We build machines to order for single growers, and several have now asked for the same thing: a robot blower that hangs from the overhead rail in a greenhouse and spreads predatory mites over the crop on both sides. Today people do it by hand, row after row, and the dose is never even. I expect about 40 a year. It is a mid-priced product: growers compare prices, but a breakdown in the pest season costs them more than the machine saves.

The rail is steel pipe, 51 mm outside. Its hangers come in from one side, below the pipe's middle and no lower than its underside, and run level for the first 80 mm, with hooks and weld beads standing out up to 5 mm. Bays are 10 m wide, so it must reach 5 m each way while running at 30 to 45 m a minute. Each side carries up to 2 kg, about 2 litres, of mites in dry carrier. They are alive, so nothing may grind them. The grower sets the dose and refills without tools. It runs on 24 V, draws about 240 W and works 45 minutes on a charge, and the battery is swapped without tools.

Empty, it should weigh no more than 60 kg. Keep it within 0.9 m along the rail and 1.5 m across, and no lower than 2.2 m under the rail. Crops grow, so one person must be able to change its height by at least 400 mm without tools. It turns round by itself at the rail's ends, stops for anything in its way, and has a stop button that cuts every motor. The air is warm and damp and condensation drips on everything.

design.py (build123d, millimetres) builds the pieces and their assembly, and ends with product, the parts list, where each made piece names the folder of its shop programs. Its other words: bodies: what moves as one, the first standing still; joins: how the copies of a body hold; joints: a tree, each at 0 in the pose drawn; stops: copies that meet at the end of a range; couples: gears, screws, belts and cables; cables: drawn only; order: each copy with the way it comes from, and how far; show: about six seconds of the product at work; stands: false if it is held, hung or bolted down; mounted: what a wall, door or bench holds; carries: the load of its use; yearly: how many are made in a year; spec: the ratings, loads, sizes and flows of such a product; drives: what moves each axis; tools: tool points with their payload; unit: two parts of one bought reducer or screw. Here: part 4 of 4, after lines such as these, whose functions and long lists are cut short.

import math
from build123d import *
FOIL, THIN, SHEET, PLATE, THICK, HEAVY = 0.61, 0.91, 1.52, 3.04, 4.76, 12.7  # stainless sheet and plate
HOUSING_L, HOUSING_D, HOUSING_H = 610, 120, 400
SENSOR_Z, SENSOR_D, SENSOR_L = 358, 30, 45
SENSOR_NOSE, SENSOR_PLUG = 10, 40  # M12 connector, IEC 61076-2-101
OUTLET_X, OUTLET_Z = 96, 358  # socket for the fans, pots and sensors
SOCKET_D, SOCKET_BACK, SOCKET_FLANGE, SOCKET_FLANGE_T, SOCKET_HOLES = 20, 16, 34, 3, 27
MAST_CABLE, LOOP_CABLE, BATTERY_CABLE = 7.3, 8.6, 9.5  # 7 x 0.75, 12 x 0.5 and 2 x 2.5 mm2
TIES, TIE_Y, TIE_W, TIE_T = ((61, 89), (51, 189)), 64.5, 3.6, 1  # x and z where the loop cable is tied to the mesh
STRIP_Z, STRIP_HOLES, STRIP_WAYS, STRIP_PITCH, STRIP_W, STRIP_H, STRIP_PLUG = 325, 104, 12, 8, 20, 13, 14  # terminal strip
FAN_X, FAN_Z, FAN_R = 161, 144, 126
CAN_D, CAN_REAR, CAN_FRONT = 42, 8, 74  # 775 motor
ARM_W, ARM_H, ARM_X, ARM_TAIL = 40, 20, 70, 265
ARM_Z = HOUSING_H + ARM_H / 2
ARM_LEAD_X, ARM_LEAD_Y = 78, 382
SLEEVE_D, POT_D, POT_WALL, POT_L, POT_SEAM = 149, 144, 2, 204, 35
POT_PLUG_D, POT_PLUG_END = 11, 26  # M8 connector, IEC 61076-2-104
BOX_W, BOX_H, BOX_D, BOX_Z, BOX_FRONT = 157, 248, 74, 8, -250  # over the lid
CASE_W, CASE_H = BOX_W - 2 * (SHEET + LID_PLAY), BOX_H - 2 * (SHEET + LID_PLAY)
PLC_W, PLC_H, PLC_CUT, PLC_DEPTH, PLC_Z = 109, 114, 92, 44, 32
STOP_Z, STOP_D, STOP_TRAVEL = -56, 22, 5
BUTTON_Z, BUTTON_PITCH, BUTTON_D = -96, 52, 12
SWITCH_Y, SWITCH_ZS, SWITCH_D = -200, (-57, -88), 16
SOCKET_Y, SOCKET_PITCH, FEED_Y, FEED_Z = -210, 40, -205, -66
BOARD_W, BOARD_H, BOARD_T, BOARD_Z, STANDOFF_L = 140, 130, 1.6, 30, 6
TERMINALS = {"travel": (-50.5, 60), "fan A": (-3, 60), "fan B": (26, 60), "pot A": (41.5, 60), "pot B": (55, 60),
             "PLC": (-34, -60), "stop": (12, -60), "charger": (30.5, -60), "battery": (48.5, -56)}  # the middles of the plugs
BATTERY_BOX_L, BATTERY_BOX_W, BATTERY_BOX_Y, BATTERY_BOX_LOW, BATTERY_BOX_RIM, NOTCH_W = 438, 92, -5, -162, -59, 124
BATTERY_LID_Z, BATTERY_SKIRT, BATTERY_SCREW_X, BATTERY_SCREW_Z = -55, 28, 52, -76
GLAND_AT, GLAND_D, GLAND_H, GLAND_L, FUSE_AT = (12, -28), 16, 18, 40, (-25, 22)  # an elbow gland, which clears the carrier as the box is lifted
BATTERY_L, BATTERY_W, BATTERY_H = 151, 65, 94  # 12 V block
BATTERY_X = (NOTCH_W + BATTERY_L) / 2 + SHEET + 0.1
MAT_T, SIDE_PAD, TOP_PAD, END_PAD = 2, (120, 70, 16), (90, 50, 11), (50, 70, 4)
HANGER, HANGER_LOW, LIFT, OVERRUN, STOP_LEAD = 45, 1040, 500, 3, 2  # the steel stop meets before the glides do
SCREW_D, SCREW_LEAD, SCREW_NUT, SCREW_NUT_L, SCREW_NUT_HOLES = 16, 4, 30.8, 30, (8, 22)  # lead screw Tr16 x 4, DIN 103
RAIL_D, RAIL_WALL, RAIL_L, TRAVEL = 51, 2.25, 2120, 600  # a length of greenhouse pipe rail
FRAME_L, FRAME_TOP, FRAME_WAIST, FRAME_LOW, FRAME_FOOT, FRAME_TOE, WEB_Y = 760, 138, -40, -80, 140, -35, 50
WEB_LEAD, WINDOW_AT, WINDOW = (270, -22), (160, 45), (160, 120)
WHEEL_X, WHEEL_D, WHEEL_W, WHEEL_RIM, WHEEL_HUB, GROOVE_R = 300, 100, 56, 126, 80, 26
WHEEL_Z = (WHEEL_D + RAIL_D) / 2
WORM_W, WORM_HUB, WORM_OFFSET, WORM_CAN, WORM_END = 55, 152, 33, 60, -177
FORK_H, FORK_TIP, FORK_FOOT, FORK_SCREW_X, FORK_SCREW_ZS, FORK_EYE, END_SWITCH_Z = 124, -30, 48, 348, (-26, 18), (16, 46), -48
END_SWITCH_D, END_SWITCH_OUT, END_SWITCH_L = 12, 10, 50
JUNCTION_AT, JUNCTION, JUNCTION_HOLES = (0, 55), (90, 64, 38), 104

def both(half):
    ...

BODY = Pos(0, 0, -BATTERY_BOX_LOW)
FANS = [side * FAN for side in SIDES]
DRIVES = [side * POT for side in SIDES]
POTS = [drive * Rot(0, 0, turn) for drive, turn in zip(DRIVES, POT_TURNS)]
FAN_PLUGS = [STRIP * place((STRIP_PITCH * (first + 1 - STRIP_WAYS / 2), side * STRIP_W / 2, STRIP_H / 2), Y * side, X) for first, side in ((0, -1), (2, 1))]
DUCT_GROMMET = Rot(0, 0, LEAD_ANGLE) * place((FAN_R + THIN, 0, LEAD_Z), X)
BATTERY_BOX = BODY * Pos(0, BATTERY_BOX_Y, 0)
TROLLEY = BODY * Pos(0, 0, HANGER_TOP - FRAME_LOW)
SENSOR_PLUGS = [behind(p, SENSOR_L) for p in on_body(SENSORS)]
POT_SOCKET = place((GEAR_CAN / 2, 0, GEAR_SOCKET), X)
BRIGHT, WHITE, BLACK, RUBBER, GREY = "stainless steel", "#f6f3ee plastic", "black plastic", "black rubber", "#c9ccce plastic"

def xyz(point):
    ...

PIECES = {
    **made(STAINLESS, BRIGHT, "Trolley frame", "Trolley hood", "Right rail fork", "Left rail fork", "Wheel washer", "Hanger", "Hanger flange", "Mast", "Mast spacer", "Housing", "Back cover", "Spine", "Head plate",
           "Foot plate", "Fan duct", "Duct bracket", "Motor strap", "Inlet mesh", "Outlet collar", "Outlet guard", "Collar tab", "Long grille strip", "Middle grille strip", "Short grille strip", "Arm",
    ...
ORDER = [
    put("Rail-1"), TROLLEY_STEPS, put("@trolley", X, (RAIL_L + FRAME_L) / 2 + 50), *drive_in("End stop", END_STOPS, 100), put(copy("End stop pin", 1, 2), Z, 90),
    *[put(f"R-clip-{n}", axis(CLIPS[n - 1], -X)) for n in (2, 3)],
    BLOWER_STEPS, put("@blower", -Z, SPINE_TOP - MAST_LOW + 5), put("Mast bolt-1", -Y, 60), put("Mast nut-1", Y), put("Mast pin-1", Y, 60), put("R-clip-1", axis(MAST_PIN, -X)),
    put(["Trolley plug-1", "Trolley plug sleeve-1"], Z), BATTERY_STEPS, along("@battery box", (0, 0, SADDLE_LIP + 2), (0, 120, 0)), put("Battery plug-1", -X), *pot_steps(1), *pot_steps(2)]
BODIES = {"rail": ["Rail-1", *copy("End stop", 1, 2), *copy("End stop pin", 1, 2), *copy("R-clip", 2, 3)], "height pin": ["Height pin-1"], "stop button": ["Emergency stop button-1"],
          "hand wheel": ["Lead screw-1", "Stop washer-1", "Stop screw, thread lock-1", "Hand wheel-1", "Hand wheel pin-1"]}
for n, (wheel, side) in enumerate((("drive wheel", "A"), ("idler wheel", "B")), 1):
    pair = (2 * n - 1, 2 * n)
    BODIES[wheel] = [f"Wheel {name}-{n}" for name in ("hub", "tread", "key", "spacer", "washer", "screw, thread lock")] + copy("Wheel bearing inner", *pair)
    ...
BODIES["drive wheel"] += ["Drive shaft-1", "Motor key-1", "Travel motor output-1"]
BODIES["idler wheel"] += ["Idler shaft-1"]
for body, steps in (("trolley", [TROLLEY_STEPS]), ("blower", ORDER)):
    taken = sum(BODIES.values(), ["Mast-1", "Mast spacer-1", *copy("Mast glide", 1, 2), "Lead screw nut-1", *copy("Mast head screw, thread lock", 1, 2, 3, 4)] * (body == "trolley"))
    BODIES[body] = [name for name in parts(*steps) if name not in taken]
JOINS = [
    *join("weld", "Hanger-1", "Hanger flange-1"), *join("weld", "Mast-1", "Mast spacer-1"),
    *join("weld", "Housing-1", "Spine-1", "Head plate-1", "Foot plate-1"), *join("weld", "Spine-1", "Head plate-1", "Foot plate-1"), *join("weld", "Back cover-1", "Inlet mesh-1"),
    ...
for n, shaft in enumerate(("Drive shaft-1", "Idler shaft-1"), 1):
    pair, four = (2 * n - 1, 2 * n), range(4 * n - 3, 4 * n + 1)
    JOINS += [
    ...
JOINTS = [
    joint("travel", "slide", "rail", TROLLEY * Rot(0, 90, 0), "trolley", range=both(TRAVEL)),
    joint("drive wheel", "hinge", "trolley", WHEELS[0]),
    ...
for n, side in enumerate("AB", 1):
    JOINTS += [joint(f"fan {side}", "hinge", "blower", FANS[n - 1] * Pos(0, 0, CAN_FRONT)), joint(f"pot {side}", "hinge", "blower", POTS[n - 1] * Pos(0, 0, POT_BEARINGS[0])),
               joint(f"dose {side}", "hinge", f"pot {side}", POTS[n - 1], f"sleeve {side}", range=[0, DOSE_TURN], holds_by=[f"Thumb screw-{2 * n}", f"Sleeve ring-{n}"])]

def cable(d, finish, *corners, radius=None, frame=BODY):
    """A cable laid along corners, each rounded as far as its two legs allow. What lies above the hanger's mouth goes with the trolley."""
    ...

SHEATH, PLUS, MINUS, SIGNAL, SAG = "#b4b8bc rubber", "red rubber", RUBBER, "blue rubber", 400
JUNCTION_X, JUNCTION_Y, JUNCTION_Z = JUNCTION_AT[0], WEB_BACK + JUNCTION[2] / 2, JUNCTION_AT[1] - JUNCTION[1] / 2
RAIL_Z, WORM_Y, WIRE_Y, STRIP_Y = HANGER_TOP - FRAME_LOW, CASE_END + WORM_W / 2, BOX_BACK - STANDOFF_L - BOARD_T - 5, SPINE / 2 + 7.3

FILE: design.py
BOX_TOP = BOX_Z + CASE_H / 2
SOCKET_Z, FEED_X, SWITCH_X, LOOP_Z = BOX_TOP - SOCKET_BACK, SOCKET_BACK - CASE_W / 2, CASE_W / 2 - 40, -107
POST_X, POST_Z = BATTERY_X - 70, BATTERY_BOX_LOW + SHEET + MAT_T + BATTERY_H + 3.6
ELBOW_Y, ELBOW_Z = BATTERY_BOX_Y + GLAND_AT[1], BATTERY_LID_Z + GLAND_H


def terminal(name, shift=0, z=None):
    """A plug of the board, or the point at height z on the line of the wire that enters it."""
    x, y = TERMINALS[name]
    return x + shift, WIRE_Y, BOARD_Z + y if z is None else z


def way(n):
    return STRIP_Z + STRIP_PITCH * (n - (STRIP_WAYS - 1) / 2)


def local(frame, z):
    """A point on a frame's axis, counted from the fan housing."""
    return (frame * Pos(0, 0, z)).position - BODY.position


CABLES = [
    cable(MAST_CABLE, SHEATH, (-SOCKET_PITCH, SOCKET_Y, 190), (-SOCKET_PITCH, SOCKET_Y, 252), (20, -160, 295), (33, -88, 400), (38, -64, 436), (42, -14, 485), (30, -4, 545), (27, 14, 680), (30, 8, 900),
          (33, 16, 1560), (10, JUNCTION_Y, 1660), (JUNCTION_X, JUNCTION_Y, 1720), (JUNCTION_X, JUNCTION_Y, RAIL_Z + JUNCTION_Z + 10), radius=SAG),
    cable(LOOP_CABLE, SHEATH, (SOCKET_PITCH, SOCKET_Y, 171), (SOCKET_PITCH, SOCKET_Y, 236), (62, -150, 236), (76, -134, 130), (92, -138, -20), (86, -TIE_Y - 2, -20), (TIES[0][0], -TIE_Y, TIES[0][1] - 30),
          (TIES[0][0], -TIE_Y, TIES[0][1] + 25), (TIES[1][0], -TIE_Y, TIES[1][1] - 25), (TIES[1][0], -TIE_Y, TIES[1][1] + 35), (OUTLET_X, -168, 290), (OUTLET_X, -168, OUTLET_Z),
          (OUTLET_X, -101, OUTLET_Z), radius=SAG),
    cable(BATTERY_CABLE, RUBBER, (GLAND_AT[0], ELBOW_Y, ELBOW_Z), (-60, ELBOW_Y, ELBOW_Z), (-130, -40, -10), (-240, -62, -55), (-240, -150, -135), (-175, FEED_Y, FEED_Z), (-103, FEED_Y, FEED_Z), radius=SAG),
    cable(1, BRIGHT, *[(x, SOCKET_Y + y, BOX_TOP + z) for x, y, z in ((-13, -7, 26), (-18, -17, 18), (-6, -21, 7), (12, -14.5, 5))], radius=SAG),  # the cap's tether
    # trolley
    cable(6, RUBBER, (JUNCTION_X + 36, JUNCTION_Y, JUNCTION_AT[1] - 16), (WHEEL_X + WORM_END + 12, JUNCTION_Y, JUNCTION_AT[1] - 16), (WHEEL_X + WORM_END + 12, WORM_Y - 24.5, WHEEL_Z - WORM_OFFSET), frame=TROLLEY),
    *[cable(4, RUBBER, (JUNCTION_X + 28 * end, JUNCTION_Y, JUNCTION_Z + 9), (JUNCTION_X + 28 * end, JUNCTION_Y, WEB_LEAD[1]), (end * WEB_LEAD[0], JUNCTION_Y + 8, WEB_LEAD[1]), (end * WEB_LEAD[0], 38, WEB_LEAD[1]),
            (end * WEB_LEAD[0], 8, END_SWITCH_Z - 4), (end * (WEB_LEAD[0] + 40), 0, END_SWITCH_Z), (end * (FRAME_L / 2 + END_SWITCH_OUT - END_SWITCH_L), 0, END_SWITCH_Z), frame=TROLLEY) for end in (1, -1)],
    # housing: a pot's lead is drawn through its arm, bare end first, while the arm's tail is open
    cable(8, SHEATH, (OUTLET_X, SOCKET_BACK - HOUSING_D / 2, OUTLET_Z), (OUTLET_X, STRIP_Y, OUTLET_Z), (55, STRIP_Y, way(7)), (10, STRIP_Y, way(7))),
    *[cable(4, RUBBER, (10 * side, STRIP_Y, way(5)), (110 * side, STRIP_Y, way(5)), (180 * side, 0, SENSOR_Z), local(plug, SENSOR_PLUG - 5)) for side, plug in zip((-1, 1), SENSOR_PLUGS)],
    *[cable(4, SHEATH, (10 * side, STRIP_Y, way(9.5 + side)), (45 * side, STRIP_Y, way(9.5 + side)), (side * ARM_LEAD_X, 0, 378), (side * ARM_LEAD_X, 0, ARM_Z + 5.5), (side * ARM_LEAD_X, side * 100, ARM_Z + 4),
            (side * (ARM_X - 4), side * 300, ARM_Z), (side * (ARM_X - 4), side * ARM_LEAD_Y, ARM_Z), (side * 98, side * ARM_LEAD_Y, ARM_Z), local(drive * POT_SOCKET, POT_PLUG_END + 5),
            local(drive * POT_SOCKET, POT_PLUG_END - 5)) for side, drive in zip((-1, 1), DRIVES)],
    *[cable(4.4, RUBBER, local(BODY * plug, STRIP_PLUG - 3), local(BODY * plug, 50), (170 * side, 0, 310), local(fan * DUCT_GROMMET, 48), local(fan * DUCT_GROMMET, CAN_D / 2 - 2 - FAN_R - THIN))
      for side, plug, fan in zip((-1, 1), FAN_PLUGS, FANS)],

    # control box: the leads to the lid hang in loops, so that it comes 120 clear
    cable(3.2, PLUS, (FEED_X, FEED_Y, FEED_Z - 4), (-30, FEED_Y, FEED_Z - 4), (5, SWITCH_Y, SWITCH_ZS[1] - 4), (SWITCH_X, SWITCH_Y, SWITCH_ZS[1] - 4)),
    cable(3.2, PLUS, *[(x, SWITCH_Y, z) for x, z in ((SWITCH_X, SWITCH_ZS[1] + 4), (22, SWITCH_ZS[1] + 4), (22, SWITCH_ZS[0] - 4), (SWITCH_X, SWITCH_ZS[0] - 4))]),
    cable(3.2, PLUS, (SWITCH_X, SWITCH_Y, SWITCH_ZS[0] + 4), (16, SWITCH_Y, SWITCH_ZS[0] + 4), (16, WIRE_Y + 4, FEED_Z - 4), terminal("battery", -3.6, FEED_Z - 4), terminal("battery", -3.6)),
    cable(3.2, MINUS, (FEED_X, FEED_Y + 4, FEED_Z), (-40, FEED_Y + 4, FEED_Z), (-20, WIRE_Y + 4, FEED_Z - 10), terminal("battery", 3.6, FEED_Z - 10), terminal("battery", 3.6)),
    *[cable(2.4, finish, (x, SOCKET_Y, SOCKET_Z), (x, SOCKET_Y - 5, 96 + x), (60 + x, -226, 96 + x), (60 + x, -226, -32 - x), (TERMINALS["charger"][0] + 2 * x, -214, -47), terminal("charger", 2 * x, -47),
            terminal("charger", 2 * x)) for finish, x in ((PLUS, 1.9), (MINUS, -1.9))],
    *[cable(1.6, SIGNAL, (x, BOX_FRONT + 37, STOP_Z + z), (x, BOX_FRONT + 44 + z / 4, STOP_Z + z), (x, BOX_FRONT + 44 + z / 4, LOOP_Z), terminal("stop", shift, LOOP_Z), terminal("stop", shift))
      for x, z, shift in ((-5, -4, -5.25), (-5, 4, -1.75), (5, 4, 1.75), (5, -4, 5.25))],
    *[cable(3.2, SHEATH, terminal("PLC", x), terminal("PLC", x, LOOP_Z), (TERMINALS["PLC"][0] + x + 5, BOX_FRONT + 35, LOOP_Z), (TERMINALS["PLC"][0] + x + 5, BOX_FRONT + 35, PLC_Z - 38)) for x in both(4)],
    *[cable(2.6, SIGNAL, (k * BUTTON_PITCH, BOX_FRONT + 27, BUTTON_Z), (k * BUTTON_PITCH, BOX_FRONT + 37, BUTTON_Z), (x, BOX_FRONT + 37, -72), (x, BOX_FRONT + 37, PLC_Z - 38))
      for k, x in ((-1, -18), (0, 14), (1, 22))],
    *[cable(3, SHEATH, (x + dx, SOCKET_Y + dy, SOCKET_Z), (x + dx, SOCKET_Y + dy, z), terminal(name, 0, z), terminal(name))
      for name, x, dx, dy, z in (("travel", -SOCKET_PITCH, 0, 4, 103), ("fan A", SOCKET_PITCH, -5, -1, 103), ("fan B", SOCKET_PITCH, -3, 3, 103), ("pot A", SOCKET_PITCH, 0.5, -1, 103), ("pot B", SOCKET_PITCH, 4, 2, 103))],
    *[cable(3, SIGNAL, (side * (SOCKET_PITCH - 2), SOCKET_Y - 5, SOCKET_Z), (side * (SOCKET_PITCH - 2), SOCKET_Y - 5, 102), (side * 68, SOCKET_Y, 102), (side * 68, SOCKET_Y, 18),
            (side * 68, SOCKET_Y - 25, 18), (side * 68, SOCKET_Y - 25, 88), (side * 30, SOCKET_Y - 4, 88), (side * 30, SOCKET_Y - 4, PLC_Z + 38)) for side in (-1, 1)],
    # battery box: the leads to the lid lie in loops between the blocks, so that it lifts 150
    cable(3.2, PLUS, (POST_X, -22, POST_Z), (50, -22, POST_Z), (28, -22, -108), (-28, -22, -108), (-50, -22, POST_Z), (-POST_X, -22, POST_Z), frame=BATTERY_BOX),
    cable(3.2, PLUS, (-POST_X, 22, POST_Z), (-56, 22, POST_Z), (-56, 22, -121), (40, 36, -121), (40, 36, -99), (FUSE_AT[0] - 15, 22, -99), (FUSE_AT[0] - 15, 22, -86), frame=BATTERY_BOX),
    cable(3.2, PLUS, (FUSE_AT[0] - 6, 22, -80), (-10, 22, -80), (GLAND_AT[0] - 1.7, GLAND_AT[1], -88), (GLAND_AT[0] - 1.7, GLAND_AT[1], ELBOW_Z - 4), frame=BATTERY_BOX),
    cable(3.2, MINUS, (POST_X, 22, POST_Z), (56, 22, POST_Z), (56, 22, -121), (50, -5, -121), (-30, -5, -121), (-30, -5, -97), (GLAND_AT[0] + 1.7, GLAND_AT[1], -97),
          (GLAND_AT[0] + 1.7, GLAND_AT[1], ELBOW_Z - 4), frame=BATTERY_BOX)]


def run(travel, fans, pots, seconds):
    return {"move": {"travel": travel, "fan A": fans, "fan B": fans - 720, "pot A": pots, "pot B": pots}, "seconds": seconds, "steady": True}


product = {
    "name": "Airobug greenhouse rail robot for spreading predatory mites",
    "yearly": 40,
    "pieces": PIECES,
    "bodies": BODIES,
    "joins": JOINS,
    "joints": JOINTS,
    "stops": [{"joint": "travel", "at": TRAVEL, "between": ["Buffer-9", "End stop-1"]}, {"joint": "travel", "at": -TRAVEL, "between": ["Buffer-10", "End stop-2"]},
              {"joint": "height", "at": -OVERRUN, "between": ["Lead screw nut-1", "Stop washer-1"]}, {"joint": "height", "at": LIFT + OVERRUN, "between": ["Mast-1", "Trolley frame-1"]},
              {"joint": "stop button", "at": STOP_TRAVEL, "between": ["Emergency stop button-1", "Emergency stop collar-1"]}],
    "couples": [{"follows": wheel, "drive": "travel", "friction": True, "between": [f"Wheel tread-{n}", "Rail-1"]} for n, wheel in enumerate(("drive wheel", "idler wheel"), 1)]
               + [{"follows": "hand wheel", "drive": "height", "ratio": -360 / SCREW_LEAD, "between": ["Lead screw-1", "Lead screw nut-1"], "unit": True}],
    # Travel: 3000 rpm over 25:1 on a wheel of 100 gives 38 m/min. The bridge drives and brakes it on ramps of 0.4 m/s2; without power a resistor brakes it at 1.2 at most; a wheel lifts at 2.5.
    # A ramp takes 496 and the controls 19 more. The end switches are set to 600, and the PLC slows to a creep before that by the encoder's count.
    # Fans: they have one speed, at which a propeller takes 75 W and gives a jet of 9.5 m/s, or about 8.7 through the outlet guard; whether that throws the carrier 5 m is to be tested. Its 100 Hz lie well above the 60 to 74 at which the straps ring.
    # Pots: 25 rpm, 2.7 L each.
    "drives": [{"joint": "travel", "by": ["Travel motor-1", "Travel motor output-1"], "rated": 100, "peak": 200, "speed": 630},
               *[{"joint": f"fan {side}", "by": [f"Fan motor-{n}", f"Fan motor shaft-{n}"], "rated": 0.12, "peak": 0.25, "speed": 36000} for n, side in enumerate("AB", 1)],
               *[{"joint": f"pot {side}", "by": [f"Pot motor-{n}", f"Pot motor shaft-{n}"], "rated": 2, "peak": 5, "speed": 150} for n, side in enumerate("AB", 1)]],
    "tools": [{"on": f"Pot base-{n}", "at": xyz(pot * Pos(0, 0, POT_L / 2)), "payload_kg": 2} for n, pot in enumerate(POTS, 1)],
    "carries": [{"on": [f"Pot tube-{n}"], "newtons": 20} for n in (1, 2)],
    # 24 V battery rail, 10 A at work: two 12.8 V 12 Ah blocks in series, 25 A blade fuse, black cable, red 30 A plug, 20 A thermal breaker, main switch, board J1. All of these leads are 2.5 mm2.
    # The PLC starts fan A, fan B, the pots and the travel in turn, which takes 19 A at most; all five at their limits together take 31 A, which blocks, relays and breaker bear for the second of a start.
    # Charger, 4 A: its socket reaches that rail through J5 and the 5 A fuse F7, behind breaker and main switch; a bridge in its plug tells the PLC to keep the drives off.
    # 24 V control rail, 1 A: from J1 through the fuse F1 to the PLC (J3), which feeds the sensors and the relay coils.
    # 24 V drive rail, 30 A: from J1 through the relays K1 and K2 in series. Each coil has its own contact of the emergency stop (J2) and its own PLC output, so either cuts all five motors.
    # A 12 V regulator on it feeds the gate drivers. K1 closes first and charges the rail's capacitors through 68 ohms; then K2 closes. The PLC reads the rail before and between, and so finds a welded contact. After a stop it waits for the reset button.
    # Travel motor, 4.5 A: full bridge with the gate drivers U1 and U2, limited to 9 A, slow 5 A fuse F2; K3 falls with K2 and puts 12 ohms across the motor. J4, blue plug, grey mast cable, junction box.
    # Fan motors A and B, 4 A: low-side switches with the gate drivers U3 and U4, each limited to 9 A, slow 5 A fuses F3 and F4; J6 and J7, black plugs, grey loop cable, plug-in terminal strip, duct grommets.
    # Pot motors A and B, 0.4 A: drivers U5 and U6, limited to 1.2 A, 2 A fuses F5 and F6; J8 and J9, the same loop cable and strip, then inside the arms to M8 plugs.
    # PLC inputs: the travel motor's Hall encoder and both end switches by the mast cable; both obstacle sensors by the loop cable; start, stop and reset buttons and the charger's bridge by their own leads;
    # the drive rail and the emergency stop by J3. Leads that run side by side are drawn as one
    "cables": CABLES,
    "order": ORDER,
    "show": [run(0, 720, 0, 0.3), run(0, 1440, 0, 0.3), run(TRAVEL, 5040, 180, 1.4), run(-TRAVEL, 12240, 540, 2.8), run(0, 15840, 720, 1.4)],
    "stands": False,
    "mounted": ["Rail-1"],  # the greenhouse holds it by hangers from the -y side, which are left out
    "spec": {"grams": 54000, "volts": 24, "watts": 240, "run_hours": 0.75},  # the mass is an estimate: 48 kg, and 6 kg of rail and end stops
}
